Visit to a drives maker that sells to builders of machine tools and packaging lines. It casts, stamps, winds and machines on its own lines, and pays for tooling where volume repays it. It wants an AC servo motor with holding brake and position encoder for feed axes: 20,000 a year, at a works cost of at most 280 euros each.

**Drive**
- 1.3 kW at 1500 rpm; 8.34 N m continuous, 23.3 N m peak; 3000 rpm top speed
- Existing amplifier: three-phase, 200 V, 10.7 A continuous, 28 A peak
- Holds 12.7 N m with the power off; 24 V DC releases it
- Position: 131,072 counts a turn, serial, from a 5 V supply

**Machine side**
- Flange 130 mm square, pilot 110 h7 and 6 mm high, four 9 mm holes on a 145 mm circle. Fitters tighten the M8 screws from behind with a long hex key.
- Shaft 22 h6, seat 40 mm long, ending 58 mm from the mounting face; key 6 x 6 x 25, end tapped M5
- Most axes drive a coaxial 22 mm shaft, which ends 82 mm from the mounting face; its square-ended 6 mm key runs right to that end. Supply the connection. Machines bore the pilot and that shaft's bearing in one setting.
- Others fit a belt pulley: 686 N across the shaft's end, 343 N along it. Bearings should last 20,000 h at 1500 rpm.

**Cables**
- Existing plugs fit MS3102 receptacles, shell size 20: seven pins for power, 17 for signals. Both point up.

**Room and mass**
- 250 mm behind the mounting face, 135 mm above the axis without the cable plugs
- 14 kg at most, so that one person can fit it

**Surroundings**
- Coolant spray and dust: IP67 except where the shaft comes out
- 40 °C ambient, insulation class F

# The design

## What the shaft and bearings must carry

The pulley case sets the bearings. The front bearing's middle lies 10 mm behind the mounting face and the rear one's 167 mm, a span of 157 mm. With 686 N at the shaft's end, the front bearing takes 686 × 225/157 = 983 N and the rear one 297 N.

Peak torque on the 22 mm shaft is 23.3/0.011 = 2118 N at its surface. That force loads the keys.

## Layout, front to rear

The torque is wanted at 1500 rpm, so the rotor drives the shaft directly. Flange, frame, brake housing and encoder cover follow each other: 12 + 121 + 48 + 42 = 223 mm.

| Choice | Taken | Alternative, and why it loses |
|---|---|---|
| Drive | direct | 3:1 reducer: needs a 9000 rpm motor, adds backlash |
| Stator | toothed core inside a separate yoke | one-piece sheets: the 2.3 mm slot mouths leave a winding nozzle 0.5 mm a side round 1.2 mm wire |
| Frame | extruded | cast: 1° of draft over 121 mm adds 2.1 mm a side round a parallel bore |
| Brake | behind the rotor | in front: the magnet rotor must come out to reach it |
| Encoder | disc on the motor's shaft | complete encoder: pays for more bearings and a coupling |
| Rear bearing seat | steel sleeve | bare aluminium: its play grows 0.04 mm by 100 °C |

The cost aim decides the encoder. It also allows the split stator: the teeth are blanked from the yoke's own middle, so two stacks need one strip and one die.

## Torque from 80 mm of bore

At a bore of 80 mm and a stack of 70 mm, rated torque asks for 8.34/(2π × 0.04² × 0.07) = 12 kPa of shear in the gap, and peak torque for 33 kPa. Surface magnets can give that.

Twelve teeth carry 23 turns each, four coils in series a phase. The estimate is 9.4 N m at 10.7 A, 23.6 N m at 28 A, and 175 V at 3000 rpm; all three remain to be tested.

Eight poles and twelve teeth cog every 15°. The magnets therefore stand in two rows, offset by 7.5°. At 3000 rpm each 24.3 g magnet pulls outward with 0.0243 × 314² × 0.037 = 89 N, held by glue and a glass band. The band runs 0.5 mm from the bore.

A phase has about 17.5 m of wire, 0.37 Ω hot, so copper loss is 3 × 10.7² × 0.37 = 127 W. It leaves through the yoke, which the frame grips with 0.2 mm of interference. At 100 °C, with the smallest yoke in the widest bore, 0.2 − 0.055 − 0.022 − 80 × 0.0014 = 0.011 mm is left. With a 2.7 mm wall that is about 0.3 MPa, or some 69 N m at a friction of 0.15, against 23.3 needed. Surface roughness can take up those 0.011 mm, so the yoke's tolerance must be narrowed.

## Shaft and bearings

A 6206 in front is fixed by a circlip on the shaft and a screwed retainer in the flange. A 6204 floats at the rear against a 90 N wave washer. The front bearing's worst equivalent load is 0.56 × 983 + 1.85 × 433 = 1350 N. With a rating of 19.5 kN, that gives (19.5/1.35)³ ≈ 3000 million turns, or 33,000 h.

At the 22 mm seat's root the shaft bends with 686 × 40 = 27.4 N m, which is 26 MPa. Torsion adds 11 MPa. Trebled for the sharp corner, they make 97 MPa together; C45 endures some 250.

## Keeping the code disc true

The disc has 2048 lines; 64 steps to a line make 131,072. At the reading radius of 17.5 mm the lines are spaced 0.054 mm apart, so 0.04 mm of bearing play would move the disc by most of that spacing. The rear bearing therefore slides in steel. The sleeve goes into the housing with 0.09 mm of interference, and 0.04 mm is left at 100 °C.

The brake lies just ahead of this bearing. The housing's rear wall, the sealed bearing and a 0.4 mm gap round the disc's hub keep its dust out.

## Bridging to the driven shaft

The two shaft ends stand 24 mm apart. An elastic jaw coupling would twist between encoder and load, so the coupling is rigid: hub, ring and collar. Two 4 mm dowels carry 23.3/(2 × 0.018) = 647 N each, 51 MPa in shear. The motor's key presses its hub with 2118/(19 × 2.5) = 45 MPa.

The driven shaft has 14 mm of seat. One M8 set screw opens 5.3 mm of the keyway's flank, so the key presses the collar with 2118/(8.7 × 2.5) = 97 MPa. That is under half of the alloy's yield, but it is the coupling's weak point: feed axes reverse, so fatigue must be checked or the collar made of steel.

## Materials and processes at 20,000 a year

| Pieces | Material | Process |
|---|---|---|
| Flange, rear housing, cover, connector box | aluminium A380 | die cast, machined, painted |
| Frame | aluminium 6063-T6 | extruded, sawn, bored, milled |
| Laminations | electrical steel M400-50A | stamped, bonded |
| Bobbins, encoder base | PPS-GF40 | injection moulded |
| Slot liners | PET film faced with aramid | die cut, folded hot |
| Shaft | steel C45 | turned, milled, ground |
| Rotor core | steel S355 | turned from tube |
| Balance rings | stainless 304 | stamped, bore ground |
| Bearing sleeve | steel C45 | turned, ground, honed in place |
| Bearing retainer; lid | S355; DX51D | stamped |
| Gaskets | NBR | die cut; the box's moulded |
| Coupling pieces, disc hub | aluminium 6061-T6 | turned |
| Link board, encoder board | FR4 | etched; the encoder's assembled |

Castings need draft and cored-out thick places, and 0.5 mm of stock on machined faces. The frame's bolt ports come with the extrusion, which saves deep drilling. Bearings, brake with hub, magnets, receptacles, code disc and screws are bought.

## Keeping coolant out

O-rings close the frame's two joints. Five gaskets, 2 mm thick, lie in seats that squeeze them to 1.55 mm. Their screws stand outside the seal and pull metal onto metal.

## Leads

Phase leads rise from the link board through a grommet into the connector box. They lie slack there, so that the receptacle lifts out for soldering. The brake's leads join them through the same opening; its plug lies under a lid of its own. Signal leads loop inside the encoder cover. The earth lug sits on bare metal.

## Assembly and service

1. Slide wound bobbins over the teeth, shrink the yoke on, solder the link board, dip and bake.
2. Heat the frame to 200 °C and shrink it over the stator.
3. Lock the front bearing in the flange, press it onto the finished rotor, and guide both into the frame.
4. Build the rear bearing and brake into the housing, bring it over the brake's hub, and tighten four M6 tie bolts.
5. Wire the box, fit and centre the code disc, close the cover, and store the pole angle in the encoder.

Four screws open the encoder. For the brake, its plug is pulled and the encoder comes off first; then the rear housing is drawn off with brake and bearing, and the pole angle must be stored anew.

## Check against the brief

- Rated torque and 1.3 kW: to be tested. The wire carries 9.5 A/mm² without a fan, and there is no temperature sensor; one must be added, and the winding's temperature worked out.
- Peak torque: to be tested; the estimate has only 1% in hand, and needs a field calculation first.
- 3000 rpm on the 200 V amplifier: to be tested; the estimate leaves 25 V at no load, and the winding's drop under load has still to be calculated.
- Holding 12.7 N m, released by 24 V: the bought brake is rated at just that; its maker must confirm it as the least when hot.
- 131,072 counts, serial, 5 V: to be tested; the encoder board's circuit isn't drawn and must be designed.
- Flange and shaft: met. An M8 head clears the corner recess by 2.4 mm, and the key's way behind it is open.
- Driven shaft: it fits, but a rigid coupling forgives no misalignment and relies on the machine's single boring. What pilot play and run-out add to the bearings' load must be worked out before release.
- Shaft loads and bearing life: the shaft's met by calculation; the bearings reach 33,000 h against the 20,000 asked, without magnet pull or shocks, but their grease life when hot isn't known yet and needs a sum.
- Receptacles: met, both point up.
- Room: met, 223 mm of 250 behind the face and 118.7 mm of 135 above the axis.
- Mass: met, about 12.3 kg of 14 with the coupling, by estimate.
- IP67 except at the shaft: to be tested.
- 40 °C and class F: materials chosen for it, except the link board: FR4 is usually rated 130 °C, so a 155 °C laminate must replace it; temperature rise to be tested.
- 280 euros: not costed; prices must be gathered before release. The shared lamination die, the encoder without bearings, the castings and the extruded frame serve it.

design.py (build123d, millimetres) builds the pieces and their assembly, and ends with product, the parts list, where each made piece names the folder of its shop programs. Part 1 of 3:

FILE: design.py
import math
from functools import cache

from build123d import *


# AC servo motor, 1.3 kW at 1500 rpm, with holding brake and optical encoder.
# Round pieces and housings are built with z along the shaft (toward the load) and y up.
# A station is a place along the shaft, measured from the flange's mounting face.

# ---- Common
HALF = 65  # half the flange's width, and the height of the axis
ARM = 39  # half the width of a side, between the corner recesses
RECESS = 51  # where a recess wall meets its 45 degree floor
STOCK = 0.5  # on cast faces that are machined
DRAFT, DRAFT_IN, DRAFT_FIN = 1, 2, 0.7
LEAD_IN, CAST_EDGE = 0.5, 0.8
SLIP = 0.04  # play of spigots and pilots, off the male part
SHRINK, TIGHT = 0.06, 0.03  # interference of shrink fits, and of parts that are pushed in
DOWEL_GRIP, DOWEL_PLAY = 0.02, 0.03
CUT_BAND, MOULDED_BAND = 0.05, 0.1  # plus or minus, on the lengths that set the code disc's gap and the rear bearing's float
GASKET_T, GASKET_GAP = 2, 1.55  # as made, and squeezed in its seat: by 22%, and by 11% with thin sheet in a deep seat
GASKET_PLAY, GASKET_WEB = 0.2, 3.2  # room round it, and its least width
SEAT_HALF, SEAT_R, SCREW_LAND = 19.5, 3.2, 2.2  # gasket seats under box and lid
PITCH = {3: 0.5, 4: 0.7, 5: 0.8, 6: 1, 8: 1.25}
TAP_DRILL = {3: 2.5, 4: 3.3, 5: 4.2, 6: 5, 8: 6.8}
CLEAR = {3: 3.4, 4: 4.5, 5: 5.5, 6: 6.6, 8: 9}
LOCK_D, LOCK_T = {3: 5.6, 4: 7, 5: 8.8, 6: 9.9}, {3: 1, 4: 1.2, 5: 1.6, 6: 1.6}  # spring washers DIN 7980
WASHER_T = {3: 0.5, 4: 0.8}  # ISO 7089
POINT = math.tan(math.radians(31))  # height of a drill's point over its radius

# ---- Stations
FLANGE_T, FRAME_L, HOUSING_L, COVER_L = 12, 121, 48, 42
FRAME_END = -FLANGE_T - FRAME_L
HOUSING_END = FRAME_END - HOUSING_L
POWER_AT, ENCODER_AT, LID_AT, LABEL_AT = -102, -201, -155, -42.5
STACK_AT, STACK_L = -32, 70
STACK_END = STACK_AT - STACK_L
STACK_MID = STACK_AT - STACK_L / 2
FRONT_BEARING_AT, REAR_BEARING_AT, BRAKE_AT = -18, -174, -157  # their rear faces

# ---- Front flange: 130 square, pilot 110 h7, four holes of 9 on PCD 145
FLANGE_DIAGONAL, FLANGE_BLEND, MOUNT_PCD = 165, 16, 145
PILOT_D, PILOT_H = 110, 6
SHAFT_HOLE = 44  # passes the circlip, and the sleeve that presses the bearing's inner ring onto the shaft
EAR_T, EAR_R, EAR_EDGE, EAR_WEB, EAR_POCKET_FROM = 11, 11, 3, 3, 56.5
FRONT_WALL, FRONT_HUB_D, FRONT_RELIEF_D = 3.5, 71, 54
RETAINER_PCD, RETAINER_THREAD, RETAINER_BOSS_D = 74, 8, 9
RETAINER_ANGLES = (90, 210, 330)
FACE_POCKET = [(26, 0), (26, 62), (-36, 62), (-36, 54), (-44, 47), (0, 3)]
FACE_POCKET_R, FACE_POCKET_DEEP, FACE_PIN, FACE_PIN_D = 58.5, 8, (40, 47), 6
RETAINER_OD, RETAINER_ID, RETAINER_T = 88, 54, 4
FRONT_HUB_END = FRONT_BEARING_AT + 0.2  # short of the bearing, so that the retainer clamps its outer ring
SPIGOT_L, FRONT_SPIGOT_L, SPIGOT_BORE = 5, 7, 113.5
FRONT_SPIGOT_END = -FLANGE_T - FRONT_SPIGOT_L  # well short of the stator, whose height is free
ORING_CORD, GROOVE_W, GROOVE_DEEP, GROOVE_FROM = 1.5, 2, 1.15, 1.3
SCREW_SINK = 8  # counterbore of an M4 cap screw
TIE_BOLT_L, LONG_SCREW_L = 160, 40

# ---- Frame
STATOR_D, REAR_BORE, RAW_BORE = 120, 119, 118
BOLT = (32.5, 56.5)  # a tie bolt in the top side; the others follow at 90 degrees
BOLT_PORT = 7  # its way through the frame is extruded, and so takes the coarse size of ISO 273
RIBS, RIB_T, EDGE_RIB, RIB_ROOT_R = (23.5, 17, 11, 5.5, 0, -5.5, -11, -17, -23.5, -30.5), 2, 2.5, 62.7
BOLT_GROOVES, BOLT_GROOVE_W, BOLT_GROOVE_DEEP = (35.5, 32, 28.5), 1.6, 1.5
TOP_GROOVES, TOP_GROOVE_DEEP = ((36.5, 34.5), (32.5, 29)), 3
FLUTE_PITCH, FLUTE_W, FLUTE_DEEP, WALL_FLUTES, FLOOR_FLUTES = 1.5, 1, 0.4, 8, 10
LEAD_HOLE_AT, LEAD_HOLE_L, LEAD_HOLE_W, LEAD_HOLE_R = -119, 17, 20, 4.5
GROMMET_WALL, GROMMET_L = 1, 6.5
FRAME_THREAD, FRAME_DRILLED = 5.1, 5.9  # flat-bottomed, to stay out of the bore
EARTH_AT, EARTH_WINDOW, STATOR_SCREW_AT = (-99, -10.5), (11, 26), -90
LABEL_L, LABEL_W, LABEL_T = 36, 25, 0.2

# ---- Rear housing
REAR_FLANGE_T, BARREL_R, BARREL_L, BARREL_EDGE = 5, 58.5, 43, 3
FIN_R, FIN_T, FIN_ROOT, FINS = 64.5, 2.4, 1.4, RIBS[1:] + (-37.3,)
LUG_FROM, LUG_L, LUG_R = 26, 29.5, 1.5
PAD_W, LID_SEAT, LID_SEAT_W = 43, 63, 42
LID_W, LID_T, LID_R, LID_PITCH = 41, 2, 4, 31.5
HATCH_W, HATCH_BOSS_R = 33, 4
LUG_CORE, LUG_CORE_D, PAD_POCKET, PAD_POCKET_DEEP = (23.5, 59.3), 5.8, (34, 43, 58.5), 5
ROOM_R, REAR_WALL, REAR_HUB_D, ENCODER_PILOT = 55.5, 4.5, 60, 30
BRAKE_PCD, BRAKE_ANGLES, BRAKE_SINK = 65, (90, 210, 330), 5.5
BRAKE_DOWEL, BRAKE_DOWEL_ANGLE, BRAKE_DOWEL_PROUD = (5, 12), 30, 4  # it clocks the brake, and the rear of its hole the encoder's base
SLEEVE_D, SLEEVE_SHRINK, SLEEVE_PLAY = 52, 0.09, 0.005  # the floating bearing's steel seat; ground outside, it stays tight in the casting to 100 C
WAVE_OD, WAVE_ID, WAVE_T, WAVE_HIGH = 46.6, 39.2, 0.6, 2.2
SHIM = (46.9, 37, 0.5)  # DIN 988

# ---- Encoder cover
COVER_HALF, COVER_NECK_R, COVER_LOBE, COVER_FLANGE_T = 49, 45.5, (-32, 22), 6
COVER_SCREW = (-26.5, 42.5)  # in the top lobe; the others follow at 90 degrees
CUP_R, CUP_WALL, FIN_EDGE = 41, 3, 2.5
COVER_FINS, COVER_FIN_T, COVER_FIN_TOP = (-17, -8.5, 0, 8.5, 17), 2.8, 48.8
CORNER_FINS, CORNER_FIN_R = (30.6, 40.2, 49.8, 59.4), 45.3
COVER_PAD_W, ENCODER_UP = 41.2, 66
COVER_PAD_WALL, COVER_PAD_ROOF = 3.2, 7.5
COVER_SEAT = (42.5, 19.6, 61.5)  # the gasket's: radius, half width and top

# ---- Connector box
BOX_W, BOX_H, BOX_R, BOX_WALL, BOX_ROOF, BOX_DRAFT = 41, 31.5, 2.5, 4, 5, 1.3
FOOT_REACH, FOOT_T, FOOT_SCREW = 28.5, 5, (-23.7, 14.7)
HUMP_W, HUMP_H, HUMP_WALL, HUMP_BLEND, BOX_EDGE = 18, 28.5, 2.2, 4, 1.2
BOX_BOSS_R, BOX_CORE_D = 5.2, 3.3  # round the long screws, and the pins that core these bosses
BOX_STUB_R, BOX_STUB_L = 3.4, 2.5  # under the roof, for the short screws' blind threads
POWER_UP = HALF + BOX_H

# ---- Receptacles MS3102, shell size 20: thread 1 1/4-18 UNEF, holes 29.4 apart
MS_FLANGE, MS_FLANGE_T, MS_PITCH, MS_HOLE = 38, 3.2, 29.4, 3.2
MS_D, MS_BORE, MS_TOP, MS_THREAD_PITCH, MS_TURNS = 31.75, 27.6, 22.2, 25.4 / 18, 10
MS_BACK_D, MS_BACK_L, MS_CUTOUT, MS_INSERT_D, MS_INSERT_TOP, MS_CUP = 26.5, 7, 28, 24, 8, -12
POWER_PIN_D, POWER_PIN_TOP, POWER_PIN_R = 2.4, 19.5, 6.3
SIGNAL_PIN_D, SIGNAL_PIN_TOP, SIGNAL_PIN_R = 1.6, 16, (9.3, 4.6)
MS_SEAT, MS_THREAD = 36, 4.6  # the gasket's seat, and the screws' blind threads
MS_GASKET_BORE = 30  # leaves the squeezed rubber room to spread toward the shell

# ---- Stator: toothed inner core in a separate yoke, 12 slots, 23 turns a tooth
TEETH, SHEET_T, BORE_D, BRIDGE = 12, 0.5, 80, 0.5
SHEETS = round(STACK_L / SHEET_T)  # of nominal strip; the die stacks to the height, within 0.3, by a sheet more or less
TOOTH_W, SHOE_AT, SHOE_W, YOKE_AT, TOOTH_SINK = 12, 42, 20, 52.5, 1
# The frame is heated to 200 C, grows 0.5 and is shrunk over the yoke. The fit loses 0.0014 a kelvin: at 100 C the smallest yoke
# is still tight in the widest bore, which holds the torque and keeps the heat's path shut.
FRAME_SHRINK, YOKE_BAND = 0.2, 0.055  # plus or minus, on the yoke's diameter
YOKE_D, NOTCH_W, NOTCH_AT = STATOR_D + FRAME_SHRINK, 4.2, 58.5
LINER_T, LINER_L, LINER_FROM = 0.25, 84, 7  # slot liner; its legs end that far from the tooth's middle
BOBBIN_PLAY, BOBBIN_WALL, BOBBIN_OVER, BOBBIN_DRAFT = LINER_T + 0.05, 1, 9, 0.6
BOBBIN_AT = SHOE_AT + BOBBIN_PLAY
BOBBIN_H = YOKE_AT - BOBBIN_PLAY - BOBBIN_AT
BOBBIN_BORE = (TOOTH_W + 0.4, STACK_L + 1)
SLOT_SLOPE = math.tan(math.pi / TEETH)
WIRE_D, TAIL = 1.2, (3.5, 50.5)  # the coil's two ends: to the side, and from the axis
LINK_OD, LINK_ID, BOARD_T = 115, 83, 1.6
LINK_AT = STACK_END - BOBBIN_OVER
LEAD_PADS, LEAD_HOLE = {"U": (-7.5, 54.5), "V": (0, 55), "W": (7.5, 54.5)}, 2

# ---- Rotor: 8 poles in two rows that are offset against cogging
POLES, ROW_OFFSET, CORE_D, CORE_BORE = 8, 7.5, 70, 35
MAGNET_T, MAGNET_EDGE, MAGNET_ARC, BAND_T = 4.2, 1.7, 43, 0.3
MAGNET_L = STACK_L / 2 - 0.2  # within 0.1; the rows meet in the middle and stay clear of the balance rings
RING_D, RING_T, RING_PCD, RING_HOLE, RING_HOLES = 74, 3, 56, 5, 12
FRONT_BEARING, REAR_BEARING = (30, 62, 16), (20, 47, 14)  # 6206 and 6204
FRONT_CLIP, BRAKE_CLIP = (28.6, 1.5, 5, 3.5), (23.9, 1.2, 4.4, 3)  # DIN 471: groove, thickness, lug, back

# ---- Shaft: 22 h6 x 40, key DIN 6885 6 x 6 x 25, end tapped M5 x 12
SHAFT_D, SHAFT_END, SEAT_FROM, SHOULDER_D = 22, 58, 18, 28
COLLAR_D, NECK_D, BRAKE_SEAT_D, TAIL_D, TAIL_END = 38, 30, 25, 12, -190
KEY, KEY_AT, KEY_DEEP = (6, 6, 25), 41, 3.5
BRAKE_KEY, BRAKE_KEY_DEEP = (8, 7, 20), 4
END_THREAD, TAIL_THREAD = 12, 11
END_LIMITS, BEARING_LIMITS = (-0.013, 0), (0.002, 0.011)  # ISO 286 h6 and k5, from 18 to 30

# ---- Holding brake, a bought unit
BRAKE_D, BRAKE_BORE, BRAKE_BODY, BRAKE_GAP = 96, 42, 20, 0.2
ARMATURE_T, LINING_T, LINING_D, END_PLATE_T = 5, 5, 81, 4
BRAKE_COIL, BRAKE_PILLAR_PCD, BRAKE_PILLAR_D = (72, 84, 14), 90, 5.5
BRAKE_HUB_FROM, BRAKE_HUB_L, BRAKE_HUB_AF = 14, 22, 35
SPRINGS, SPRING_PCD, SPRING_D, SPRING_WIRE, SPRING_DEEP = 6, 56, 8, 1.4, 15
BRAKE_HUB_REAR = BRAKE_AT + BRAKE_HUB_FROM
BRAKE_HUB_FRONT = BRAKE_HUB_REAR + BRAKE_HUB_L
BRAKE_KEY_AT = BRAKE_HUB_REAR + BRAKE_HUB_L / 2 - 0.5
BRAKE_SOCKET_AT, BRAKE_SOCKET_UP = BRAKE_AT - 2.5, BRAKE_D / 2 + 2.8  # its mouth lies under the hatch

# ---- Plugs and sockets, Molex DuraClik: keyed, latched, 125 C
PLUG_PITCH, PLUG_T, PLUG_L, PLUG_IN, SOCKET_L, SOCKET_H = 2, 4.4, 9.5, 6.5, 9.4, 6.4
BRAKE_POLES, ENCODER_POLES = 2, 5

# ---- Encoder; its heights count rearward from the housing's rear face
BASE_D, BASE_T, SHROUD_D, SHROUD_WALL, SHROUD_H = 72, 2.5, 51, 2, 15.5
GUARD_GAP, GUARD_H, CRUSH_RIBS = 0.4, 11.5, 6  # the gap seal round the hub, and the ribs that centre the pilot
BASE_PCD, BASE_ANGLES, BASE_THREAD = 59, (60, 180, 300), 6.5
POST_PCD, POST_ANGLES, POST_D, POST_H = 57, (0, 120, 240), 8, 17
PIN_PCD, PIN_ANGLES, PIN_D, PIN_POST_D = 54, (30, 210), 2.5, 5  # they locate the board by its tooling holes, in one position only
LAMP_R, LAMP_SEAT, LAMP_TOWER_H, LAMP_PADS_R, LAMP_WAY, LAMP_BORE = 17.5, 9, 12.5, 29, 4.6, 3.2
DISC_D, DISC_BORE, DISC_T, DISC_AT = 39, 13, 1, 14.2
DISC_PILOT = DISC_BORE - 0.2  # room to centre the tracks before the glue sets
HUB_FROM, HUB_D, HUB_FLANGE_D, HUB_FLANGE_T, HUB_TOP = 2, 18, 24, 1.7, 16
BOARD_D, BOARD_HOLE, BOARD_SCREW_HOLE, SOCKET_AT = 66, 12, 3.2, 26
TAG_REACH, TAG_W, TAG_H = 8, 3, 4  # the frame ground's solder tag, under the base's first screw

# ---- Leads, insulated with FEP
POWER_LEAD, BRAKE_LEAD, SIGNAL_LEAD, LOOP_BEND, LOOP_LOW = 2.2, 1.4, 1, 4, 14
PHASE_RISE, BRAKE_RISE, IN_GROMMET = -119.4, -124.5, HALF - 3
# The leads lie slack in the box, so that its receptacle lifts out to be soldered: (x, y, height) from the middle of the tower's foot
SLACK = {"A": [(-15, -0.5, 8), (-6.5, -8, 9), (1.5, -6.5, 8.5), (5, 1, 11)],
         "B": [(-18, 1.5, 8.5), (-11, 6.5, 12), (0, 14, 4), (9.5, 8, 6)],
         "C": [(-14.5, -3, 12), (-10, 11, 19), (-1, 14.5, 17), (6, 9.5, 10), (7.5, -1, 10)],
         "D": [(-1.5, 12.5, 9), (-12, 9, 11), (-13.5, -2, 3.5), (-10.5, -9, 3.5), (-5, -11, 8.5)],
         "E": [(-23, 2, 11.5), (-21.5, 1, 22.5), (-12, 5.5, 22), (-4, 13, 13), (0, 5, 9.5)],
         "F": [(-22, -2.5, 10), (-13.5, -3.5, 20), (-9, -11.5, 22), (-3, -12, 19), (-1, -4.5, 13)]}

# ---- Shaft coupling
COUPLING_HUB_D, COUPLING_HUB_L, COUPLING_D, COUPLING_RING_T, COUPLING_COLLAR_T = 46, 57, 53, 8, 13
COUPLING_PCD, COUPLING_PILOT, COUPLING_PILOT_L, COUPLING_SPIGOT_L, COUPLING_SINK = 36, 27, 2, 6, 9.5
SET_ANGLES, COUPLING_ANGLES, SET_SINK, SET_MOUTH = (60, 180, 300), (0, 120, 240), 3.5, 10
SET_SINKS = (SET_SINK - KEY[1] + KEY_DEEP, SET_SINK, SET_SINK)  # the first bears on the driven shaft's key
COUPLING_THREAD, COLLAR_SCREW_SEAT, END_SCREW_SEAT, HUB_KEYWAY = 12, 6, -2, 2.8
DOWEL_D, DOWEL_L, DOWEL_DEEP, DOWEL_ANGLES = 4, 20, 6, (30, 210)  # they carry the torque from hub to collar
DOWEL_TIGHT, DOWEL_FREE, DOWEL_DRILL, DOWEL_DRILLED = DOWEL_D - DOWEL_GRIP, DOWEL_D + DOWEL_PLAY, DOWEL_D - 0.2, DOWEL_DEEP + 2
COUPLING_RING_AT = SEAT_FROM + COUPLING_HUB_L
COUPLING_COLLAR_AT = COUPLING_RING_AT + COUPLING_RING_T


# ---------------------------------------------------------------- Sketches and features that recur
def polar(r, angle):
    return r * math.cos(math.radians(angle)), r * math.sin(math.radians(angle))


def turned(point, angle):
    """A point (x, y), or (x, y, corner radius), turned about the origin."""
    c, s = polar(1, angle)
    return (point[0] * c - point[1] * s, point[0] * s + point[1] * c, *point[2:])


def around(points, count=4):
    return [turned(p, 360 * k / count) for k in range(count) for p in points]


def on_circle(pcd, angles):
    return [polar(pcd / 2, a) for a in angles]


def seen_from_rear(points):
    return [(-x, y) for x, y in points]


def square(pitch, x=0):
    return [(x + i * pitch / 2, j * pitch / 2) for i in (-1, 1) for j in (-1, 1)]


def lean(depth, angle=DRAFT_IN):
    return abs(depth) * math.tan(math.radians(angle))


def outline(points, plane=Plane.XY):
    """A closed sketch through (x, y) or (x, y, corner radius)."""
    with BuildSketch(plane) as shape:
        with BuildLine():
            Polyline([p[:2] for p in points], close=True)
        make_face()
        for radius in sorted({p[2] for p in points if len(p) > 2}):
            corners = [p[:2] for p in points if p[2:] == (radius,)]
            fillet([v for v in shape.vertices() if any(math.dist((v.X, v.Y), c) < 1e-5 for c in corners)], radius)
    return shape.sketch


def half_section(points):
    """The half section of a round piece through (diameter, z) or (diameter, z, corner radius)."""
    return outline([(p[0] / 2, *p[1:]) for p in points], Plane.XZ)


def ring_section(outer, inner, low, high, edge):
    """The half section of a ring with all four edges chamfered."""
    return half_section([(inner + 2 * edge, low), (outer - 2 * edge, low), (outer, low + edge), (outer, high - edge),
                         (outer - 2 * edge, high), (inner + 2 * edge, high), (inner, high - edge), (inner, low + edge)])


def drafted(sketch, amount, angle, mode=Mode.ADD, edge=0):
    """Extrudes a sketch with draft: it narrows as it goes. edge rounds its far end."""
    bodies = []
    for face in sketch.faces():
        way = (face.normal_at() * amount).normalized()
        prism = Solid.extrude(face, way * abs(amount))
        walls = [f for f in prism.faces() if abs(f.normal_at().dot(way)) < 0.5]
        body = prism.draft(walls, Plane(face.center(), z_dir=way), angle)
        bodies.append(body.fillet(edge, body.faces().sort_by(Axis((0, 0, 0), way))[-1].edges()) if edge else body)
    add(bodies, mode=mode)


def cored(places, d, mouth, tip, angle):
    """Tapered holes that the die's pins leave, from z = mouth to z = tip."""
    with BuildPart(mode=Mode.PRIVATE) as pin:
        revolve(half_section([(0, mouth), (d, mouth), (d - 2 * lean(tip - mouth, angle), tip), (0, tip)]), Axis.Z)
    add([Pos(*p) * pin.part for p in places], mode=Mode.SUBTRACT)


def drill_depth(d, thread):
    """Depth of a blind thread's core hole, without the drill's point."""
    return thread + 2 * PITCH[d]


@cache
def blind_thread(d, thread):
    """A tapped blind hole, from z = 0 down."""
    core, deep = TAP_DRILL[d], drill_depth(d, thread)
    with BuildPart() as hole:
        revolve(half_section([(0, 0), (d, 0), (d, -thread), (core, -thread), (core, -deep), (0, -deep - POINT * core / 2)]), Axis.Z)
    return hole.part


def facing_back(z):
    return Plane((0, 0, z), x_dir=(-1, 0, 0), z_dir=(0, 0, -1))


def seat_corner(pitch, inset):
    """A gasket seat's corner steps in round its screw: the screws lie outside the seal, and pull metal onto metal."""
    land, corner = SCREW_LAND + inset, max(SEAT_R - inset, 1)
    arm, reach = pitch / 2 - land, SEAT_HALF - inset
    return [(reach, arm, corner), (arm, arm, min(land, SEAT_R + 1)), (arm, reach, corner)]


def gasket_seat(plane, pitch, inset=0):
    return outline(around(seat_corner(pitch, inset)), plane)


def spigot_profile(d, face, way, length=SPIGOT_L):
    """(diameter, z) from the tip of a spigot to its root on the joint face; way is +1 or -1 along z."""
    tip = face + way * length
    return [(d - SLIP - LEAD_IN, tip), (d - SLIP, tip - way * 0.8), (d - SLIP, face)]


def cut_oring_groove(d, face, way):
    with Locations((0, 0, face + way * (GROOVE_FROM + GROOVE_W / 2))):
        with BuildPart(mode=Mode.PRIVATE) as groove:
            Cylinder(d / 2 + 0.1, GROOVE_W)
            Cylinder(d / 2 - GROOVE_DEEP, GROOVE_W, mode=Mode.SUBTRACT)
        add(groove.part, mode=Mode.SUBTRACT)


# ---------------------------------------------------------------- Front flange
MOUNT_HOLES = on_circle(MOUNT_PCD, (45, 135, 225, 315))
BOLTS = around([BOLT])
RETAINER_HOLES = on_circle(RETAINER_PCD, RETAINER_ANGLES)
FRONT_SEAT_FLOOR = FRONT_BEARING_AT + FRONT_BEARING[2]
FRONT_FLOOR = PILOT_H - FRONT_WALL


@cache
def flange_casting():
    rear, tip, hub_end = -FLANGE_T - STOCK, FRONT_SPIGOT_END - STOCK, FRONT_HUB_END - STOCK
    seat = FRONT_BEARING[1] - 2 * STOCK
    with BuildPart() as casting:
        with BuildSketch(Plane.XY.offset(STOCK)) as plate:
            Rectangle(2 * HALF, 2 * HALF)
            Circle(FLANGE_DIAGONAL / 2, mode=Mode.INTERSECT)
            fillet(plate.vertices(), FLANGE_BLEND)
        drafted(plate.sketch, rear - STOCK, DRAFT)
        tips, under = FLANGE_DIAGONAL, -EAR_T - 0.1  # the ears' rear edges are rounded off
        revolve(half_section([(0, PILOT_H), (tips + 2, PILOT_H), (tips + 2, -EAR_WEB), (tips - 1, under, EAR_EDGE), (tips - 10, under), (tips - 10, tip), (0, tip)]), Axis.Z, mode=Mode.INTERSECT)
        # corner recesses, and a pocket on each side of a mounting ear
        recess = outline([(ARM, RECESS), (RECESS, ARM), (HALF + 2, ARM), (HALF + 2, HALF + 2), (ARM, HALF + 2)], Plane.XY.offset(rear))
        with BuildSketch(Plane.XY.offset(rear)) as pockets:
            add(outline([(ARM, EAR_POCKET_FROM), (RECESS, EAR_POCKET_FROM), (RECESS, HALF + 2), (ARM, HALF + 2)]))
            with Locations(MOUNT_HOLES[0]):
                Circle(EAR_R, mode=Mode.SUBTRACT)
            mirror(about=Plane((0, 0, 0), z_dir=(1, -1, 0)))
        with PolarLocations(0, 4):
            drafted(recess, -EAR_T - rear, DRAFT_IN, Mode.SUBTRACT)
            drafted(pockets.sketch, -EAR_WEB - rear, DRAFT_IN, Mode.SUBTRACT)
        # pilot, spigot and bearing hub
        revolve(half_section([(0, STOCK), (PILOT_D + 2 * STOCK + 0.5, STOCK), (PILOT_D + 2 * STOCK, PILOT_H + STOCK), (0, PILOT_H + STOCK)]), Axis.Z)
        revolve(half_section([(0, rear), (STATOR_D + STOCK + 2 * lean(rear - tip, DRAFT), rear), (STATOR_D + STOCK, tip), (0, tip)]), Axis.Z)
        step, floor = -REAR_WALL, FRONT_FLOOR - 1
        revolve(half_section([(0, tip), (0, hub_end), (FRONT_HUB_D, hub_end), (FRONT_HUB_D + 2 * lean(floor - hub_end), floor, 1.5), (PILOT_D - 9, floor, 1.5), (PILOT_D - 8, step, 1),
                              (SPIGOT_BORE - 2 * lean(step - tip), step, 1.5), (SPIGOT_BORE, tip)]), Axis.Z, mode=Mode.SUBTRACT)
        with BuildSketch(Plane.XY.offset(floor + 0.5)) as bosses:
            with Locations(RETAINER_HOLES):
                Circle(RETAINER_BOSS_D / 2 + 0.5)
        drafted(bosses.sketch, hub_end - floor - 0.5, 1.5)
        with BuildSketch(Plane.XY.offset(floor + 0.5)) as ribs:
            with PolarLocations(43.5, 6):
                Rectangle(19, 3.5)
        drafted(ribs.sketch, step - floor - 0.5, DRAFT_IN)
        revolve(half_section([(0, hub_end), (seat, hub_end), (seat - 2 * lean(FRONT_BEARING[2], 1.5), FRONT_SEAT_FLOOR - STOCK), (FRONT_RELIEF_D, FRONT_SEAT_FLOOR - STOCK),
                              (FRONT_RELIEF_D - 0.6, FRONT_FLOOR, 1.5), (SHAFT_HOLE - 2 * STOCK, FRONT_FLOOR), (SHAFT_HOLE - 2 * STOCK - 0.4, PILOT_H + STOCK), (0, PILOT_H + STOCK)]), Axis.Z, mode=Mode.SUBTRACT)
        # the thick sides are cored out from the mounting face
        with BuildSketch(Plane.XY.offset(STOCK)) as pocket:
            add(outline(FACE_POCKET))
            Circle(FACE_POCKET_R, mode=Mode.SUBTRACT)
            fillet(pocket.vertices(), 1.5)
        with PolarLocations(0, 4):
            drafted(pocket.sketch, -FACE_POCKET_DEEP - STOCK, 3, Mode.SUBTRACT)
        cored(around([FACE_PIN]), FACE_PIN_D, STOCK, -FACE_POCKET_DEEP, 3)
        cored(MOUNT_HOLES, CLEAR[8] - 0.8, -EAR_T, STOCK, DRAFT_IN)
        cored(BOLTS, TAP_DRILL[6] - 0.5, rear, STOCK, DRAFT_IN)
        cored(RETAINER_HOLES, TAP_DRILL[4] - 0.2, hub_end, hub_end + RETAINER_THREAD, 1.5)
        cored(RETAINER_HOLES, FACE_PIN_D, PILOT_H + STOCK, step, 3)
    return casting.part


FLANGE_FRONT = [(SHAFT_HOLE, FRONT_FLOOR - 1), (SHAFT_HOLE, PILOT_H - LEAD_IN), (SHAFT_HOLE + 2 * LEAD_IN, PILOT_H),
                (PILOT_D - 2 * LEAD_IN, PILOT_H), (PILOT_D, PILOT_H - LEAD_IN), (PILOT_D, 0), (FLANGE_DIAGONAL + 2, 0)]
FLANGE_SEAT = [(FRONT_BEARING[1] + 2 * LEAD_IN, FRONT_HUB_END), (FRONT_BEARING[1], FRONT_HUB_END + LEAD_IN), (FRONT_BEARING[1], FRONT_SEAT_FLOOR), (FRONT_RELIEF_D - 2, FRONT_SEAT_FLOOR)]
FLANGE_REAR = [*spigot_profile(STATOR_D, -FLANGE_T, -1, FRONT_SPIGOT_L), (FLANGE_DIAGONAL + 2, -FLANGE_T)]


def make_front_flange():
    far, back = FLANGE_DIAGONAL + 2, FRONT_SPIGOT_END - 2
    with BuildPart() as flange:
        add(flange_casting())
        revolve(half_section([(0, FRONT_FLOOR - 1), *FLANGE_FRONT, (far, PILOT_H + 2), (0, PILOT_H + 2)]), Axis.Z, mode=Mode.SUBTRACT)
        revolve(half_section([(0, FRONT_SEAT_FLOOR), *FLANGE_SEAT[::-1], (RETAINER_OD, FRONT_HUB_END), (RETAINER_OD, FRONT_SPIGOT_END), *FLANGE_REAR, (far, back), (0, back)]), Axis.Z, mode=Mode.SUBTRACT)
        cut_oring_groove(STATOR_D, -FLANGE_T, -1)
        with Locations(facing_back(-EAR_T)), Locations(seen_from_rear(MOUNT_HOLES)):
            CounterSinkHole(CLEAR[8] / 2, CLEAR[8] / 2 + LEAD_IN, FLANGE_T, counter_sink_angle=90)
        with Locations(BOLTS):
            Hole(6 / 2)  # M6
        with Locations(facing_back(FRONT_HUB_END)), Locations(seen_from_rear(RETAINER_HOLES)):
            add(blind_thread(4, RETAINER_THREAD), mode=Mode.SUBTRACT)
    return flange.part


def make_bearing_retainer():
    with BuildPart() as retainer:
        with BuildSketch():
            Circle(RETAINER_OD / 2)
            Circle(RETAINER_ID / 2, mode=Mode.SUBTRACT)
            with Locations(RETAINER_HOLES):
                Circle(CLEAR[4] / 2, mode=Mode.SUBTRACT)
        extrude(amount=RETAINER_T)
    return retainer.part


# ---------------------------------------------------------------- Frame
def fluted(start, end, count):
    """Fine V grooves along a straight edge that has the metal on its left."""
    length = math.dist(start, end)
    dx, dy = (end[0] - start[0]) / length, (end[1] - start[1]) / length
    middles = [length / 2 + (k - (count - 1) / 2) * FLUTE_PITCH for k in range(count)]
    return [(start[0] + dx * s - dy * deep, start[1] + dy * s + dx * deep)
            for m in middles for s, deep in ((m - FLUTE_W / 2, 0), (m, FLUTE_DEEP), (m + FLUTE_W / 2, 0))]


def frame_outline():
    """The extruded section, anticlockwise: the flat top, then three ribbed sides, each with the recess that follows it."""
    def groove(a, b, floor_a, floor_b):
        return [(a, HALF, 0.4), (a, floor_a, 0.5), (b, floor_b, 0.5), (b, HALF, 0.4)]

    top, ribbed = [], []
    for a, b in (*TOP_GROOVES, *((-b, -a) for a, b in TOP_GROOVES[::-1])):
        top += groove(a, b, HALF - TOP_GROOVE_DEEP, HALF - TOP_GROOVE_DEEP)
    for x in BOLT_GROOVES:
        ribbed += groove(x + BOLT_GROOVE_W / 2, x - BOLT_GROOVE_W / 2, HALF - BOLT_GROOVE_DEEP, HALF - BOLT_GROOVE_DEEP)
    for a, b in zip([x - RIB_T / 2 for x in RIBS], [x + RIB_T / 2 for x in RIBS[1:]] + [EDGE_RIB - ARM]):
        ribbed += groove(a, b, math.sqrt(RIB_ROOT_R**2 - a**2), math.sqrt(RIB_ROOT_R**2 - b**2))
    a, b, c, d = (-ARM, HALF), (-ARM, RECESS), (-RECESS, ARM), (-HALF, ARM)
    recess = [(*a, 0.5), *fluted(a, b, WALL_FLUTES), b, *fluted(b, c, FLOOR_FLUTES), c, *fluted(c, d, WALL_FLUTES), (*d, 0.5)]
    return [turned(p, 90 * k) for k, side in enumerate((top, ribbed, ribbed, ribbed)) for p in side + recess]


@cache
def frame_section():
    with BuildSketch() as section:
        add(outline(frame_outline()))
        Circle(RAW_BORE / 2, mode=Mode.SUBTRACT)
        with Locations(BOLTS):
            Circle(BOLT_PORT / 2, mode=Mode.SUBTRACT)
    return section.sketch


# The frame's origin is its front face; the stator stops on the step in the bore.
FRAME_BORE = [(STATOR_D + 2 * LEAD_IN, 0), (STATOR_D, -1), (STATOR_D, STACK_END + FLANGE_T), (REAR_BORE, STACK_END + FLANGE_T),
              (REAR_BORE, 1 - FRAME_L), (REAR_BORE + 2 * LEAD_IN, -FRAME_L)]
FOOT_HOLES = [(FOOT_SCREW[0], side * FOOT_SCREW[1]) for side in (-1, 1)]
BOX_SHORT_HOLES, BOX_LONG_HOLES = square(MS_PITCH)[:2], square(MS_PITCH)[2:]
FRAME_M3 = [(POWER_AT + FLANGE_T + x, y) for x, y in FOOT_HOLES + BOX_LONG_HOLES]
FRAME_EARTH, FRAME_STATOR_SCREW = (EARTH_AT[0] + FLANGE_T, EARTH_AT[1]), (STATOR_SCREW_AT + FLANGE_T, 0)
FRAME_WALL = 9  # depth that clears the top wall everywhere under the box


def make_frame():
    with BuildPart() as frame:
        extrude(frame_section(), amount=-FRAME_L)
        revolve(half_section([(0, 0), *FRAME_BORE, (0, -FRAME_L)]), Axis.Z, mode=Mode.SUBTRACT)
        with BuildSketch(Plane.ZX.offset(HALF)):  # way for the leads
            with Locations((LEAD_HOLE_AT + FLANGE_T, 0)):
                RectangleRounded(LEAD_HOLE_L, LEAD_HOLE_W, LEAD_HOLE_R)
        extrude(amount=-FRAME_WALL, mode=Mode.SUBTRACT)
        with Locations(Plane.ZX.offset(HALF)):
            with Locations(FRAME_M3):
                CounterBoreHole(TAP_DRILL[3] / 2, 3 / 2, FRAME_THREAD, FRAME_DRILLED)  # M3, blind
            with Locations(FRAME_EARTH):
                Hole(4 / 2, FRAME_WALL)  # M4 for the earth lug
            with Locations(FRAME_STATOR_SCREW):
                Hole(4 / 2, FRAME_WALL)  # M4 for the screw that clocks the stator
    return frame.part


def make_label():
    with BuildPart() as label:
        with BuildSketch():
            RectangleRounded(LABEL_L, LABEL_W, 1.5)
        extrude(amount=LABEL_T)
    return label.part


# ---------------------------------------------------------------- Rear housing; its origin is the face that meets the frame
COVER_HOLES = around([COVER_SCREW])
BRAKE_HOLES = on_circle(BRAKE_PCD, BRAKE_ANGLES)
BRAKE_DOWEL_HOLE = on_circle(BRAKE_PCD, [BRAKE_DOWEL_ANGLE])
BASE_HOLES = on_circle(BASE_PCD, BASE_ANGLES)  # as seen from the rear
LID_MID = LID_AT - FRAME_END
HUB_FACE = BRAKE_AT - FRAME_END
REAR_SEAT_FLOOR = REAR_BEARING_AT - WAVE_HIGH - SHIM[2] - FRAME_END
COVER_THREAD, LID_THREAD = 7.5, 6
HOUSING_SEAT = [(SLEEVE_D + 2 * LEAD_IN, HUB_FACE), (SLEEVE_D, HUB_FACE - LEAD_IN), (SLEEVE_D, REAR_SEAT_FLOOR), (ENCODER_PILOT, REAR_SEAT_FLOOR), (ENCODER_PILOT, -HOUSING_L - 1)]
SLEEVE_OD, SLEEVE_BORE, SLEEVE_L = SLEEVE_D + SLEEVE_SHRINK, REAR_BEARING[1] + SLEEVE_PLAY, HUB_FACE - REAR_SEAT_FLOOR - 0.2


def cover_outline(plane, pad_top):
    """The joint face of housing and cover: a ring with four screw lobes and the receptacle's pad."""
    with BuildSketch(plane) as face:
        Circle(COVER_NECK_R)
        with PolarLocations(0, 4):
            add(outline([(COVER_LOBE[1], 0), (COVER_LOBE[1], COVER_HALF, 1.5), (COVER_LOBE[0], COVER_HALF, 1.5), (COVER_LOBE[0], 0)]))
        add(outline([(COVER_PAD_W / 2, 0), (COVER_PAD_W / 2, pad_top), (-COVER_PAD_W / 2, pad_top), (-COVER_PAD_W / 2, 0)]))
    return face.sketch


def lid_plane(height):
    return Plane((0, height, LID_MID), x_dir=(0, 0, 1), z_dir=(0, 1, 0))


def hatch_outline(plane):
    """The opening under the lid, between its four screw bosses."""
    with BuildSketch(plane) as hatch:
        Rectangle(HATCH_W, HATCH_W)
        with Locations(square(LID_PITCH)):
            Circle(HATCH_BOSS_R, mode=Mode.SUBTRACT)
        fillet(hatch.vertices(), 1.5)
    return hatch.sketch


def lid_seat(stock):
    """The step that the lid lies in; it runs out at the joint face and on the side without a lug."""
    half, front = LID_SEAT_W / 2 - stock, STOCK - LID_MID
    return outline([(-half, -PAD_W / 2 - STOCK, LID_R), (front, -PAD_W / 2 - STOCK), (front, half), (-half, half, LID_R)], lid_plane(LID_SEAT + stock))


def fin_section(x, top, thick, root):
    return outline([(x + thick / 2, root), (x + thick / 2, top, thick * 0.42), (x - thick / 2, top, thick * 0.42), (x - thick / 2, root)])


@cache
def housing_room():
    """The brake's room, as the die's core forms it."""
    top, ledge, floor, hub = SPIGOT_L + STOCK, REAR_WALL - 1 - BARREL_L, REAR_WALL - HOUSING_L, HUB_FACE + STOCK
    seat = SLEEVE_D - 2 * STOCK
    with BuildPart() as room:
        revolve(half_section([(0, top), (2 * ROOM_R + 2 * lean(top, 1.2), top), (2 * ROOM_R - 2 * lean(ledge, 1.2), ledge, 2), (2 * CUP_R + 1, ledge, 1.5), (2 * CUP_R, floor, 1.5),
                              (REAR_HUB_D + 2 * lean(hub - floor, 1.5), floor, 1.5), (REAR_HUB_D, hub), (seat, hub), (seat - 2 * lean(hub - REAR_SEAT_FLOOR, 1.5), REAR_SEAT_FLOOR + STOCK),
                              (ENCODER_PILOT - 2 * STOCK, REAR_SEAT_FLOOR + STOCK), (ENCODER_PILOT - 2 * STOCK - 0.4, -HOUSING_L - STOCK), (0, -HOUSING_L - STOCK)]), Axis.Z)
        for places, d, end in ((BRAKE_HOLES + BRAKE_DOWEL_HOLE, 12.5, hub), (seen_from_rear(BASE_HOLES), 7.5, -HOUSING_L + 11)):
            with BuildSketch(Plane.XY.offset(floor - 1)) as bosses:
                with Locations(places):
                    Circle(d / 2)
            drafted(bosses.sketch, end - floor + 1, DRAFT_IN, Mode.SUBTRACT)
        with BuildSketch(Plane.XY.offset(ledge - 1)) as bosses:  # for the cover's screws, tied to the wall
            with PolarLocations(math.hypot(*COVER_SCREW) + 4, 4, math.degrees(math.atan2(*COVER_SCREW[::-1]))):
                SlotCenterToCenter(8, 8.6)
        drafted(bosses.sketch, 12 - HOUSING_L - ledge + 1, DRAFT_IN, Mode.SUBTRACT)
    return room.part


@cache
def hatch_core():
    """What the die's slide forms."""
    with BuildPart() as core:
        extrude(lid_seat(STOCK), amount=3)
        drafted(hatch_outline(lid_plane(LID_SEAT + STOCK)), ROOM_R - 5 - LID_SEAT - STOCK, DRAFT_IN)
    return core.part


@cache
def housing_casting():
    start, rear = 1 - REAR_FLANGE_T, -HOUSING_L - STOCK
    with BuildPart() as casting:
        # finned barrel, rounded off at the rear
        with BuildSketch(Plane.XY.offset(start)) as fins:
            Circle(BARREL_R - 0.6)
            for turn in (0, 90, 180, 270):
                for x in FINS:
                    if turn or x < -PAD_W / 2 - 4:
                        add(fin_section(x, math.sqrt(FIN_R**2 - x**2), FIN_T, math.sqrt((BARREL_R - 3.5) ** 2 - x**2)), rotation=turn)
            fillet([v for v in fins.vertices() if abs(math.hypot(v.X, v.Y) - BARREL_R + 0.6) < 1e-4], FIN_ROOT)
        drafted(fins.sketch, -BARREL_L - start, DRAFT_FIN)
        revolve(half_section([(0, start), (2 * FIN_R + 3, start), (2 * FIN_R + 3, 10 - BARREL_L), (2 * FIN_R - 2, 3 - BARREL_L, 8), (2 * BARREL_R - 6, 0.8 - BARREL_L), (0, 0.8 - BARREL_L)]), Axis.Z, mode=Mode.INTERSECT)
        revolve(half_section([(0, start), (2 * BARREL_R, start), (2 * BARREL_R - 2 * lean(BARREL_L + start, DRAFT), -BARREL_L, BARREL_EDGE), (0, -BARREL_L)]), Axis.Z)
        # flange, bolt lugs, lid pad and the seat of the cover
        parting = Plane.XY.offset(STOCK)
        drafted(outline(around([(ARM, HALF, LUG_R), (-ARM, HALF, LUG_R), (-ARM, RECESS), (-RECESS, ARM)]), parting), -REAR_FLANGE_T - STOCK, DRAFT, edge=CAST_EDGE)
        for turn in (0, 90, 180, 270):
            inner = PAD_W / 2 - 3 if turn == 0 else LUG_FROM
            lug = [(ARM, ARM), (ARM, HALF, LUG_R), (inner, HALF, LUG_R), (inner, ARM)]
            drafted(outline([turned(p, turn) for p in lug], parting), -LUG_L - STOCK, DRAFT, edge=CAST_EDGE)
        drafted(outline([(PAD_W / 2, ARM), (PAD_W / 2, HALF), (-PAD_W / 2, HALF), (-PAD_W / 2, ARM)], parting), rear - STOCK, DRAFT)
        drafted(cover_outline(Plane.XY.offset(1 - BARREL_L), HALF - 5), rear + BARREL_L - 1, DRAFT)
        revolve(half_section([(0, STOCK), (REAR_BORE + 2 * STOCK + 0.4, STOCK), (REAR_BORE + 2 * STOCK, SPIGOT_L + STOCK), (0, SPIGOT_L + STOCK)]), Axis.Z)
        add(housing_room(), mode=Mode.SUBTRACT)
        add(hatch_core(), mode=Mode.SUBTRACT)
        # thick places are cored out
        wide, low, high = PAD_POCKET
        drafted(outline([(wide / 2, low, 2), (wide / 2, high, 2), (-wide / 2, high, 2), (-wide / 2, low, 2)], Plane.XY.offset(rear)), PAD_POCKET_DEEP + STOCK, 4, Mode.SUBTRACT)
        cored(BOLTS, CLEAR[6] - 0.4, STOCK, -LUG_L, 1.5)
        cored([LUG_CORE], LUG_CORE_D, STOCK, REAR_WALL - LUG_L, 1.5)
        cored(BRAKE_HOLES + BRAKE_DOWEL_HOLE, CLEAR[4] - 0.3, rear, HUB_FACE + STOCK, DRAFT)
        cored(COVER_HOLES, TAP_DRILL[4] - 0.2, rear, rear + 8, 1.5)
    return casting.part


def make_rear_housing():
    far, front = FLANGE_DIAGONAL, SPIGOT_L + 2
    with BuildPart() as housing:
        add(housing_casting())
        revolve(half_section([(0, -HOUSING_L - 1), *HOUSING_SEAT[::-1], (2 * CUP_R, HUB_FACE), (2 * CUP_R, SPIGOT_L), *spigot_profile(REAR_BORE, 0, 1), (far, 0), (far, front), (0, front)]), Axis.Z, mode=Mode.SUBTRACT)
        cut_oring_groove(REAR_BORE, 0, 1)
        with Locations((0, 0, -HOUSING_L - 1)):
            Box(far, far, 2, mode=Mode.SUBTRACT)
        extrude(lid_seat(0), amount=3, mode=Mode.SUBTRACT)
        extrude(gasket_seat(lid_plane(LID_SEAT), LID_PITCH), amount=-GASKET_GAP, mode=Mode.SUBTRACT)
        with Locations(lid_plane(LID_SEAT)), Locations(square(LID_PITCH)):
            add(blind_thread(3, LID_THREAD), mode=Mode.SUBTRACT)
        with Locations(BOLTS):
            Hole(CLEAR[6] / 2, LUG_L + 0.5)
        with Locations(facing_back(-HOUSING_L)):
            with Locations(seen_from_rear(COVER_HOLES)):
                add(blind_thread(4, COVER_THREAD), mode=Mode.SUBTRACT)
            with Locations(BASE_HOLES):
                add(blind_thread(3, BASE_THREAD), mode=Mode.SUBTRACT)
            with Locations(seen_from_rear(BRAKE_HOLES)):
                CounterBoreHole(CLEAR[4] / 2, SCREW_SINK / 2, BRAKE_SINK, HOUSING_L + HUB_FACE + 1)
            with Locations(seen_from_rear(BRAKE_DOWEL_HOLE)):
                Hole((BRAKE_DOWEL[0] - DOWEL_GRIP) / 2, HOUSING_L + HUB_FACE + 1)
    return housing.part


def make_bearing_sleeve():
    """The bearing that guides the code disc slides in steel, which grows as it does. The bore is drawn as honed after shrinking in."""
    with BuildPart() as sleeve:
        revolve(ring_section(SLEEVE_OD, SLEEVE_BORE, 0, SLEEVE_L, LEAD_IN), Axis.Z)
    return sleeve.part


def make_lid():
    with BuildPart() as lid:
        with BuildSketch():
            RectangleRounded(LID_W, LID_W, LID_R)
            with Locations(square(LID_PITCH)):
                Circle(CLEAR[3] / 2, mode=Mode.SUBTRACT)
        extrude(amount=LID_T)
    return lid.part


def make_lid_gasket():
    with BuildPart() as gasket:
        with BuildSketch():
            add(gasket_seat(Plane.XY, LID_PITCH, GASKET_PLAY))
            add(gasket_seat(Plane.XY, LID_PITCH, GASKET_PLAY + GASKET_WEB), mode=Mode.SUBTRACT)
        extrude(amount=GASKET_T)
    return gasket.part


# ---------------------------------------------------------------- Encoder cover; its origin is its joint face
ENCODER_MID = ENCODER_AT - HOUSING_END
COVER_OPENING = (CUP_R - CUP_WALL, COVER_PAD_W / 2 - COVER_PAD_WALL, ENCODER_UP - COVER_PAD_ROOF)


def keyhole(plane, radius, half, top, corner):
    """Round the cup and up into the receptacle's pad."""
    with BuildSketch(plane) as shape:
        Circle(radius)
        Rectangle(2 * half, top, align=(Align.CENTER, Align.MIN))
        fillet(shape.vertices(), corner)
    return shape.sketch


def fin_side(top):
    """(height, z) of a fin as seen from the side, with its rear corner rounded off."""
    return [(0, 0), (top + 1.5, 0), (top + 1.5, 12 - COVER_L), (top - 0.8, 0.8 - COVER_L, FIN_EDGE), (0, 0.8 - COVER_L)]


@cache
def cover_casting():
    parting, start = Plane.XY.offset(STOCK), 1 - COVER_FLANGE_T
    pad_top = ENCODER_UP + STOCK + lean(COVER_L, DRAFT)
    with BuildPart() as side_fins:
        with BuildSketch(Plane.XY.offset(start)) as fins:
            for x in COVER_FINS:
                add(fin_section(x, COVER_FIN_TOP, COVER_FIN_T, math.sqrt((CUP_R - 3) ** 2 - x**2)))
        drafted(fins.sketch, -COVER_L - start, DRAFT_FIN)
        extrude(outline(fin_side(COVER_FIN_TOP), Plane.YZ), amount=CUP_R, both=True, mode=Mode.INTERSECT)
    with BuildPart() as casting:
        with BuildSketch(Plane.XY.offset(start)) as fins:
            for turn in (0, 90, 180, 270):
                for angle in CORNER_FINS:
                    if abs((turn + angle + 180) % 360 - 180) > CORNER_FINS[0] + 1:  # without the one next to the pad on each side
                        add(fin_section(0, CORNER_FIN_R, COVER_FIN_T, CUP_R - 3), rotation=turn + angle)
        drafted(fins.sketch, -COVER_L - start, DRAFT_FIN)
        revolve(outline(fin_side(CORNER_FIN_R), Plane.XZ), Axis.Z, mode=Mode.INTERSECT)
        with PolarLocations(0, 3, 90, 270):
            add(side_fins.part)
        revolve(half_section([(0, start), (2 * CUP_R, start), (2 * CUP_R - 2 * lean(COVER_L + start, DRAFT), -COVER_L, 0.6), (0, -COVER_L)]), Axis.Z)
        drafted(cover_outline(parting, pad_top), -COVER_FLANGE_T - STOCK, DRAFT)
        drafted(outline([(COVER_PAD_W / 2, 20), (COVER_PAD_W / 2, pad_top), (-COVER_PAD_W / 2, pad_top), (-COVER_PAD_W / 2, 20)], parting), -COVER_L - STOCK, DRAFT)
        drafted(keyhole(parting, *COVER_OPENING, 1.5), CUP_WALL - COVER_L - STOCK, 1.2, Mode.SUBTRACT)
    return casting.part


def make_encoder_cover():
    with BuildPart() as cover:
        add(cover_casting())
        split(bisect_by=Plane.XY, keep=Keep.BOTTOM)
        split(bisect_by=Plane.ZX.offset(ENCODER_UP), keep=Keep.BOTTOM)
        extrude(keyhole(Plane.XY, *COVER_SEAT, SEAT_R), amount=-GASKET_GAP, mode=Mode.SUBTRACT)
        with Locations(COVER_HOLES):
            Hole(CLEAR[4] / 2, COVER_FLANGE_T + 0.5)
        with Locations(Plane.ZX.offset(ENCODER_UP)):
            with Locations((ENCODER_MID, 0)):
                CounterBoreHole(MS_CUTOUT / 2, MS_SEAT / 2, GASKET_GAP, COVER_PAD_ROOF + 1.5)
            with Locations(square(MS_PITCH, ENCODER_MID)):
                add(blind_thread(3, MS_THREAD), mode=Mode.SUBTRACT)
    return cover.part


def make_cover_gasket():
    with BuildPart() as gasket:
        with BuildSketch():
            add(keyhole(Plane.XY, *(size - GASKET_PLAY for size in COVER_SEAT), SEAT_R))
            add(keyhole(Plane.XY, *(size - GASKET_PLAY - GASKET_WEB for size in COVER_SEAT), SEAT_R), mode=Mode.SUBTRACT)
        extrude(amount=GASKET_T)
    return gasket.part


# ---------------------------------------------------------------- Connector box; x along the shaft, z up from its foot
def box_footprint(plane):
    return outline([(BOX_W / 2, -BOX_W / 2, BOX_R), (BOX_W / 2, BOX_W / 2, BOX_R), (-FOOT_REACH, BOX_W / 2, 1), (-FOOT_REACH, -BOX_W / 2, 1)], plane)

def box_opening(plane):
    """The long screws run in closed bosses."""
    with BuildSketch(plane) as opening:
        Rectangle(BOX_W - 2 * BOX_WALL, BOX_W - 2 * BOX_WALL)
        Rectangle(FOOT_REACH - BOX_WALL, HUMP_W - 2 * HUMP_WALL, align=(Align.MAX, Align.CENTER))
        with Locations(BOX_LONG_HOLES):
            Circle(BOX_BOSS_R, mode=Mode.SUBTRACT)
        fillet(opening.vertices(), 1.2)
    return opening.sketch


def box_seat(inset=0):
    """It passes inside the long screws in front, and between the foot's screws under the hump."""
    front, behind = seat_corner(MS_PITCH, inset), FOOT_REACH - BOX_W / 2
    (reach, arm, corner), (_, _, land), _ = front
    half = [*front, (-reach, reach, corner), (-reach, arm, land), (-reach - behind, arm, corner)]
    return outline(half + [(x, -y, r) for x, y, r in half[::-1]])


@cache
def box_casting():
    parting = Plane.XY.offset(-STOCK)
    with BuildPart() as casting:
        inside, wide = 0.3 - BOX_W / 2, HUMP_W / 2 + HUMP_BLEND + 2  # the hump's sides sweep into the tower's rear wall
        side = [(-FOOT_REACH, HUMP_W / 2, 2), (inside, HUMP_W / 2, HUMP_BLEND), (inside, wide), (-10, wide)]
        drafted(outline([(x, -y, *r) for x, y, *r in side] + side[::-1], parting), HUMP_H + STOCK, BOX_DRAFT, edge=BOX_EDGE)
        with BuildSketch(parting) as tower:
            RectangleRounded(BOX_W, BOX_W, BOX_R)
        drafted(tower.sketch, BOX_H + 2 * STOCK, BOX_DRAFT, edge=BOX_EDGE)
        drafted(box_footprint(parting), FOOT_T + STOCK, BOX_DRAFT, edge=CAST_EDGE)
        drafted(box_opening(parting), BOX_H - BOX_ROOF + STOCK, BOX_DRAFT, Mode.SUBTRACT)
        with BuildSketch(Plane.XY.offset(BOX_H - BOX_ROOF)) as stubs:
            with Locations(BOX_SHORT_HOLES):
                Circle(BOX_STUB_R)
        drafted(stubs.sketch, -BOX_STUB_L, 3)
        with BuildSketch(Plane.XY.offset(BOX_H + STOCK)) as cutout:
            Circle(MS_CUTOUT / 2)
        drafted(cutout.sketch, -BOX_ROOF - STOCK, 3, Mode.SUBTRACT)
        cored(BOX_LONG_HOLES, BOX_CORE_D, -STOCK, BOX_H + STOCK, DRAFT_FIN)
    return casting.part


def make_connector_box():
    with BuildPart() as box:
        add(box_casting())
        split(bisect_by=Plane.XY, keep=Keep.TOP)
        split(bisect_by=Plane.XY.offset(BOX_H), keep=Keep.BOTTOM)
        extrude(box_seat(), amount=GASKET_GAP, mode=Mode.SUBTRACT)
        with Locations(FOOT_HOLES + BOX_LONG_HOLES):
            Hole(CLEAR[3] / 2)
        with Locations(Plane.XY.offset(BOX_H)):
            Hole(MS_SEAT / 2, GASKET_GAP)
            with Locations(BOX_SHORT_HOLES):
                add(blind_thread(3, MS_THREAD), mode=Mode.SUBTRACT)
    return box.part


def make_box_gasket():
    """A whole sheet, held in place by the collar that lines the leads' way through the frame; its window leaves bare metal for the earth lug."""
    middle = LEAD_HOLE_AT - POWER_AT
    collar = [size - GASKET_PLAY for size in (LEAD_HOLE_L, LEAD_HOLE_W)]
    with BuildPart() as gasket:
        with BuildSketch():
            add(box_seat(GASKET_PLAY))
            with Locations((EARTH_AT[0] - POWER_AT, EARTH_AT[1] - EARTH_WINDOW[0] / 2)):
                RectangleRounded(*EARTH_WINDOW, 4, align=(Align.CENTER, Align.MIN), mode=Mode.SUBTRACT)
        extrude(amount=GASKET_T)
        with BuildSketch(Plane.XY.offset(-GROMMET_L)):
            with Locations((middle, 0)):
                RectangleRounded(*collar, LEAD_HOLE_R)
        extrude(amount=GROMMET_L)
        with BuildSketch(Plane.XY.offset(-GROMMET_L)):
            with Locations((middle, 0)):
                RectangleRounded(*(size - 2 * GROMMET_WALL for size in collar), LEAD_HOLE_R - GROMMET_WALL)
        extrude(amount=GROMMET_L + GASKET_T, mode=Mode.SUBTRACT)
    return gasket.part


def make_receptacle_gasket():
    return make_tube(MS_SEAT - 2 * GASKET_PLAY, MS_GASKET_BORE, GASKET_T)


# ---------------------------------------------------------------- Receptacles; z up from the underside of the flange
# The pins are lettered clockwise from the key.
POWER_PINS = dict(zip("ABCDEFG", on_circle(2 * POWER_PIN_R, range(60, -300, -60)) + [(0, 0)]))
SIGNAL_PINS = dict(zip("ABCDEFGHJKLMNPRST", on_circle(2 * SIGNAL_PIN_R[0], range(75, -285, -30)) + on_circle(2 * SIGNAL_PIN_R[1], range(45, -315, -90)) + [(0, 0)]))


def make_receptacle_shell():
    root, first = MS_D - 1.5, MS_TOP - 3.2
    crests = [p for k in range(MS_TURNS) for z in [first - k * MS_THREAD_PITCH] for p in ((root, z), (MS_D, z - 0.55), (MS_D, z - 0.85))]
    with BuildPart() as shell:
        with BuildSketch():
            RectangleRounded(MS_FLANGE, MS_FLANGE, 4)
            Circle(MS_INSERT_D / 2, mode=Mode.SUBTRACT)
            with Locations(square(MS_PITCH)):
                Circle(MS_HOLE / 2, mode=Mode.SUBTRACT)
        extrude(amount=MS_FLANGE_T)
        revolve(half_section([(MS_INSERT_D, -MS_BACK_L), (MS_INSERT_D, MS_INSERT_TOP - 1), (MS_BORE, MS_INSERT_TOP - 1), (MS_BORE, MS_TOP - 0.3), (MS_BORE + 0.6, MS_TOP),
                              (root - 0.6, MS_TOP), (root, MS_TOP - 0.3), *crests, (root, first - MS_TURNS * MS_THREAD_PITCH), (root, 1), (MS_BACK_D, 1), (MS_BACK_D, -MS_BACK_L)]), Axis.Z)
        with Locations((0, MS_BORE / 2 - 0.4, MS_INSERT_TOP - 1)):  # polarising key
            Box(2, 1.8, MS_TOP - MS_INSERT_TOP, align=(Align.CENTER, Align.CENTER, Align.MIN))
    return shell.part


def make_receptacle_insert(pins, d):
    with BuildPart() as insert:
        with BuildSketch(Plane.XY.offset(-MS_BACK_L)):
            Circle((MS_INSERT_D + TIGHT) / 2)
            with Locations(list(pins.values())):
                Circle((d - TIGHT) / 2, mode=Mode.SUBTRACT)
        extrude(amount=MS_BACK_L + MS_INSERT_TOP)
    return insert.part


def make_contact(d, top):
    """A pin contact with its solder cup."""
    with BuildPart() as pin:
        revolve(half_section([(0, top), (d, top, d * 0.45), (d, -MS_BACK_L), (d + 1, -MS_BACK_L), (d + 1, MS_CUP), (d + 0.2, MS_CUP), (d + 0.2, MS_CUP + 3.5), (0, MS_CUP + 3.5)]), Axis.Z)
    return pin.part


# ---------------------------------------------------------------- Stator
def tooth_outline():
    """Twelve teeth, tied together at the bore by thin bridges. They are blanked out of the yoke's own middle, and come out larger than
    their notches by the die's clearance, so that the yoke is shrunk back over their tips."""
    tip = YOKE_AT + TOOTH_SINK + SHRINK / 2
    side = [polar(BORE_D / 2 + BRIDGE, 76.6) + (0.3,), (SHOE_W / 2, SHOE_AT, 0.3), (TOOTH_W / 2, SHOE_AT, 0.25), (TOOTH_W / 2, tip, 0.3)]
    return around(side + [(-x, *rest) for x, *rest in side[::-1]], TEETH)


def yoke_opening():
    """A flat over each coil, with a notch that takes the tooth's tip."""
    tip = YOKE_AT + TOOTH_SINK
    return around([(YOKE_AT * SLOT_SLOPE, YOKE_AT, 1.5), (TOOTH_W / 2, YOKE_AT, 0.3), (TOOTH_W / 2, tip, 0.3), (-TOOTH_W / 2, tip, 0.3), (-TOOTH_W / 2, YOKE_AT, 0.3)], TEETH)


def make_tooth_lamination():
    with BuildPart() as sheet:
        with BuildSketch():
            add(outline(tooth_outline()))
            Circle(BORE_D / 2, mode=Mode.SUBTRACT)
        extrude(amount=SHEET_T)
    return sheet.part


def yoke_notch():
    """Takes the tip of the screw that clocks the stator while the frame cools."""
    return [(NOTCH_W / 2, NOTCH_AT, 0.3), (NOTCH_W / 2, YOKE_D / 2 + 0.3), (-NOTCH_W / 2, YOKE_D / 2 + 0.3), (-NOTCH_W / 2, NOTCH_AT, 0.3)]


def make_yoke_lamination():
    with BuildPart() as sheet:
        with BuildSketch():
            Circle(YOKE_D / 2)
            add(outline(yoke_opening()), mode=Mode.SUBTRACT)
            add(outline(yoke_notch()), mode=Mode.SUBTRACT)
        extrude(amount=SHEET_T)
    return sheet.part


def slot_half(height):
    """Half the width that a coil may take, that far up its bobbin."""
    return (BOBBIN_AT + height) * SLOT_SLOPE - LINER_T / math.cos(math.pi / TEETH)


BOBBIN_L = STACK_L + 2 * BOBBIN_OVER
BOBBIN_TUBE = (BOBBIN_BORE[0] + 2 * BOBBIN_WALL, BOBBIN_BORE[1] + 2 * BOBBIN_WALL)
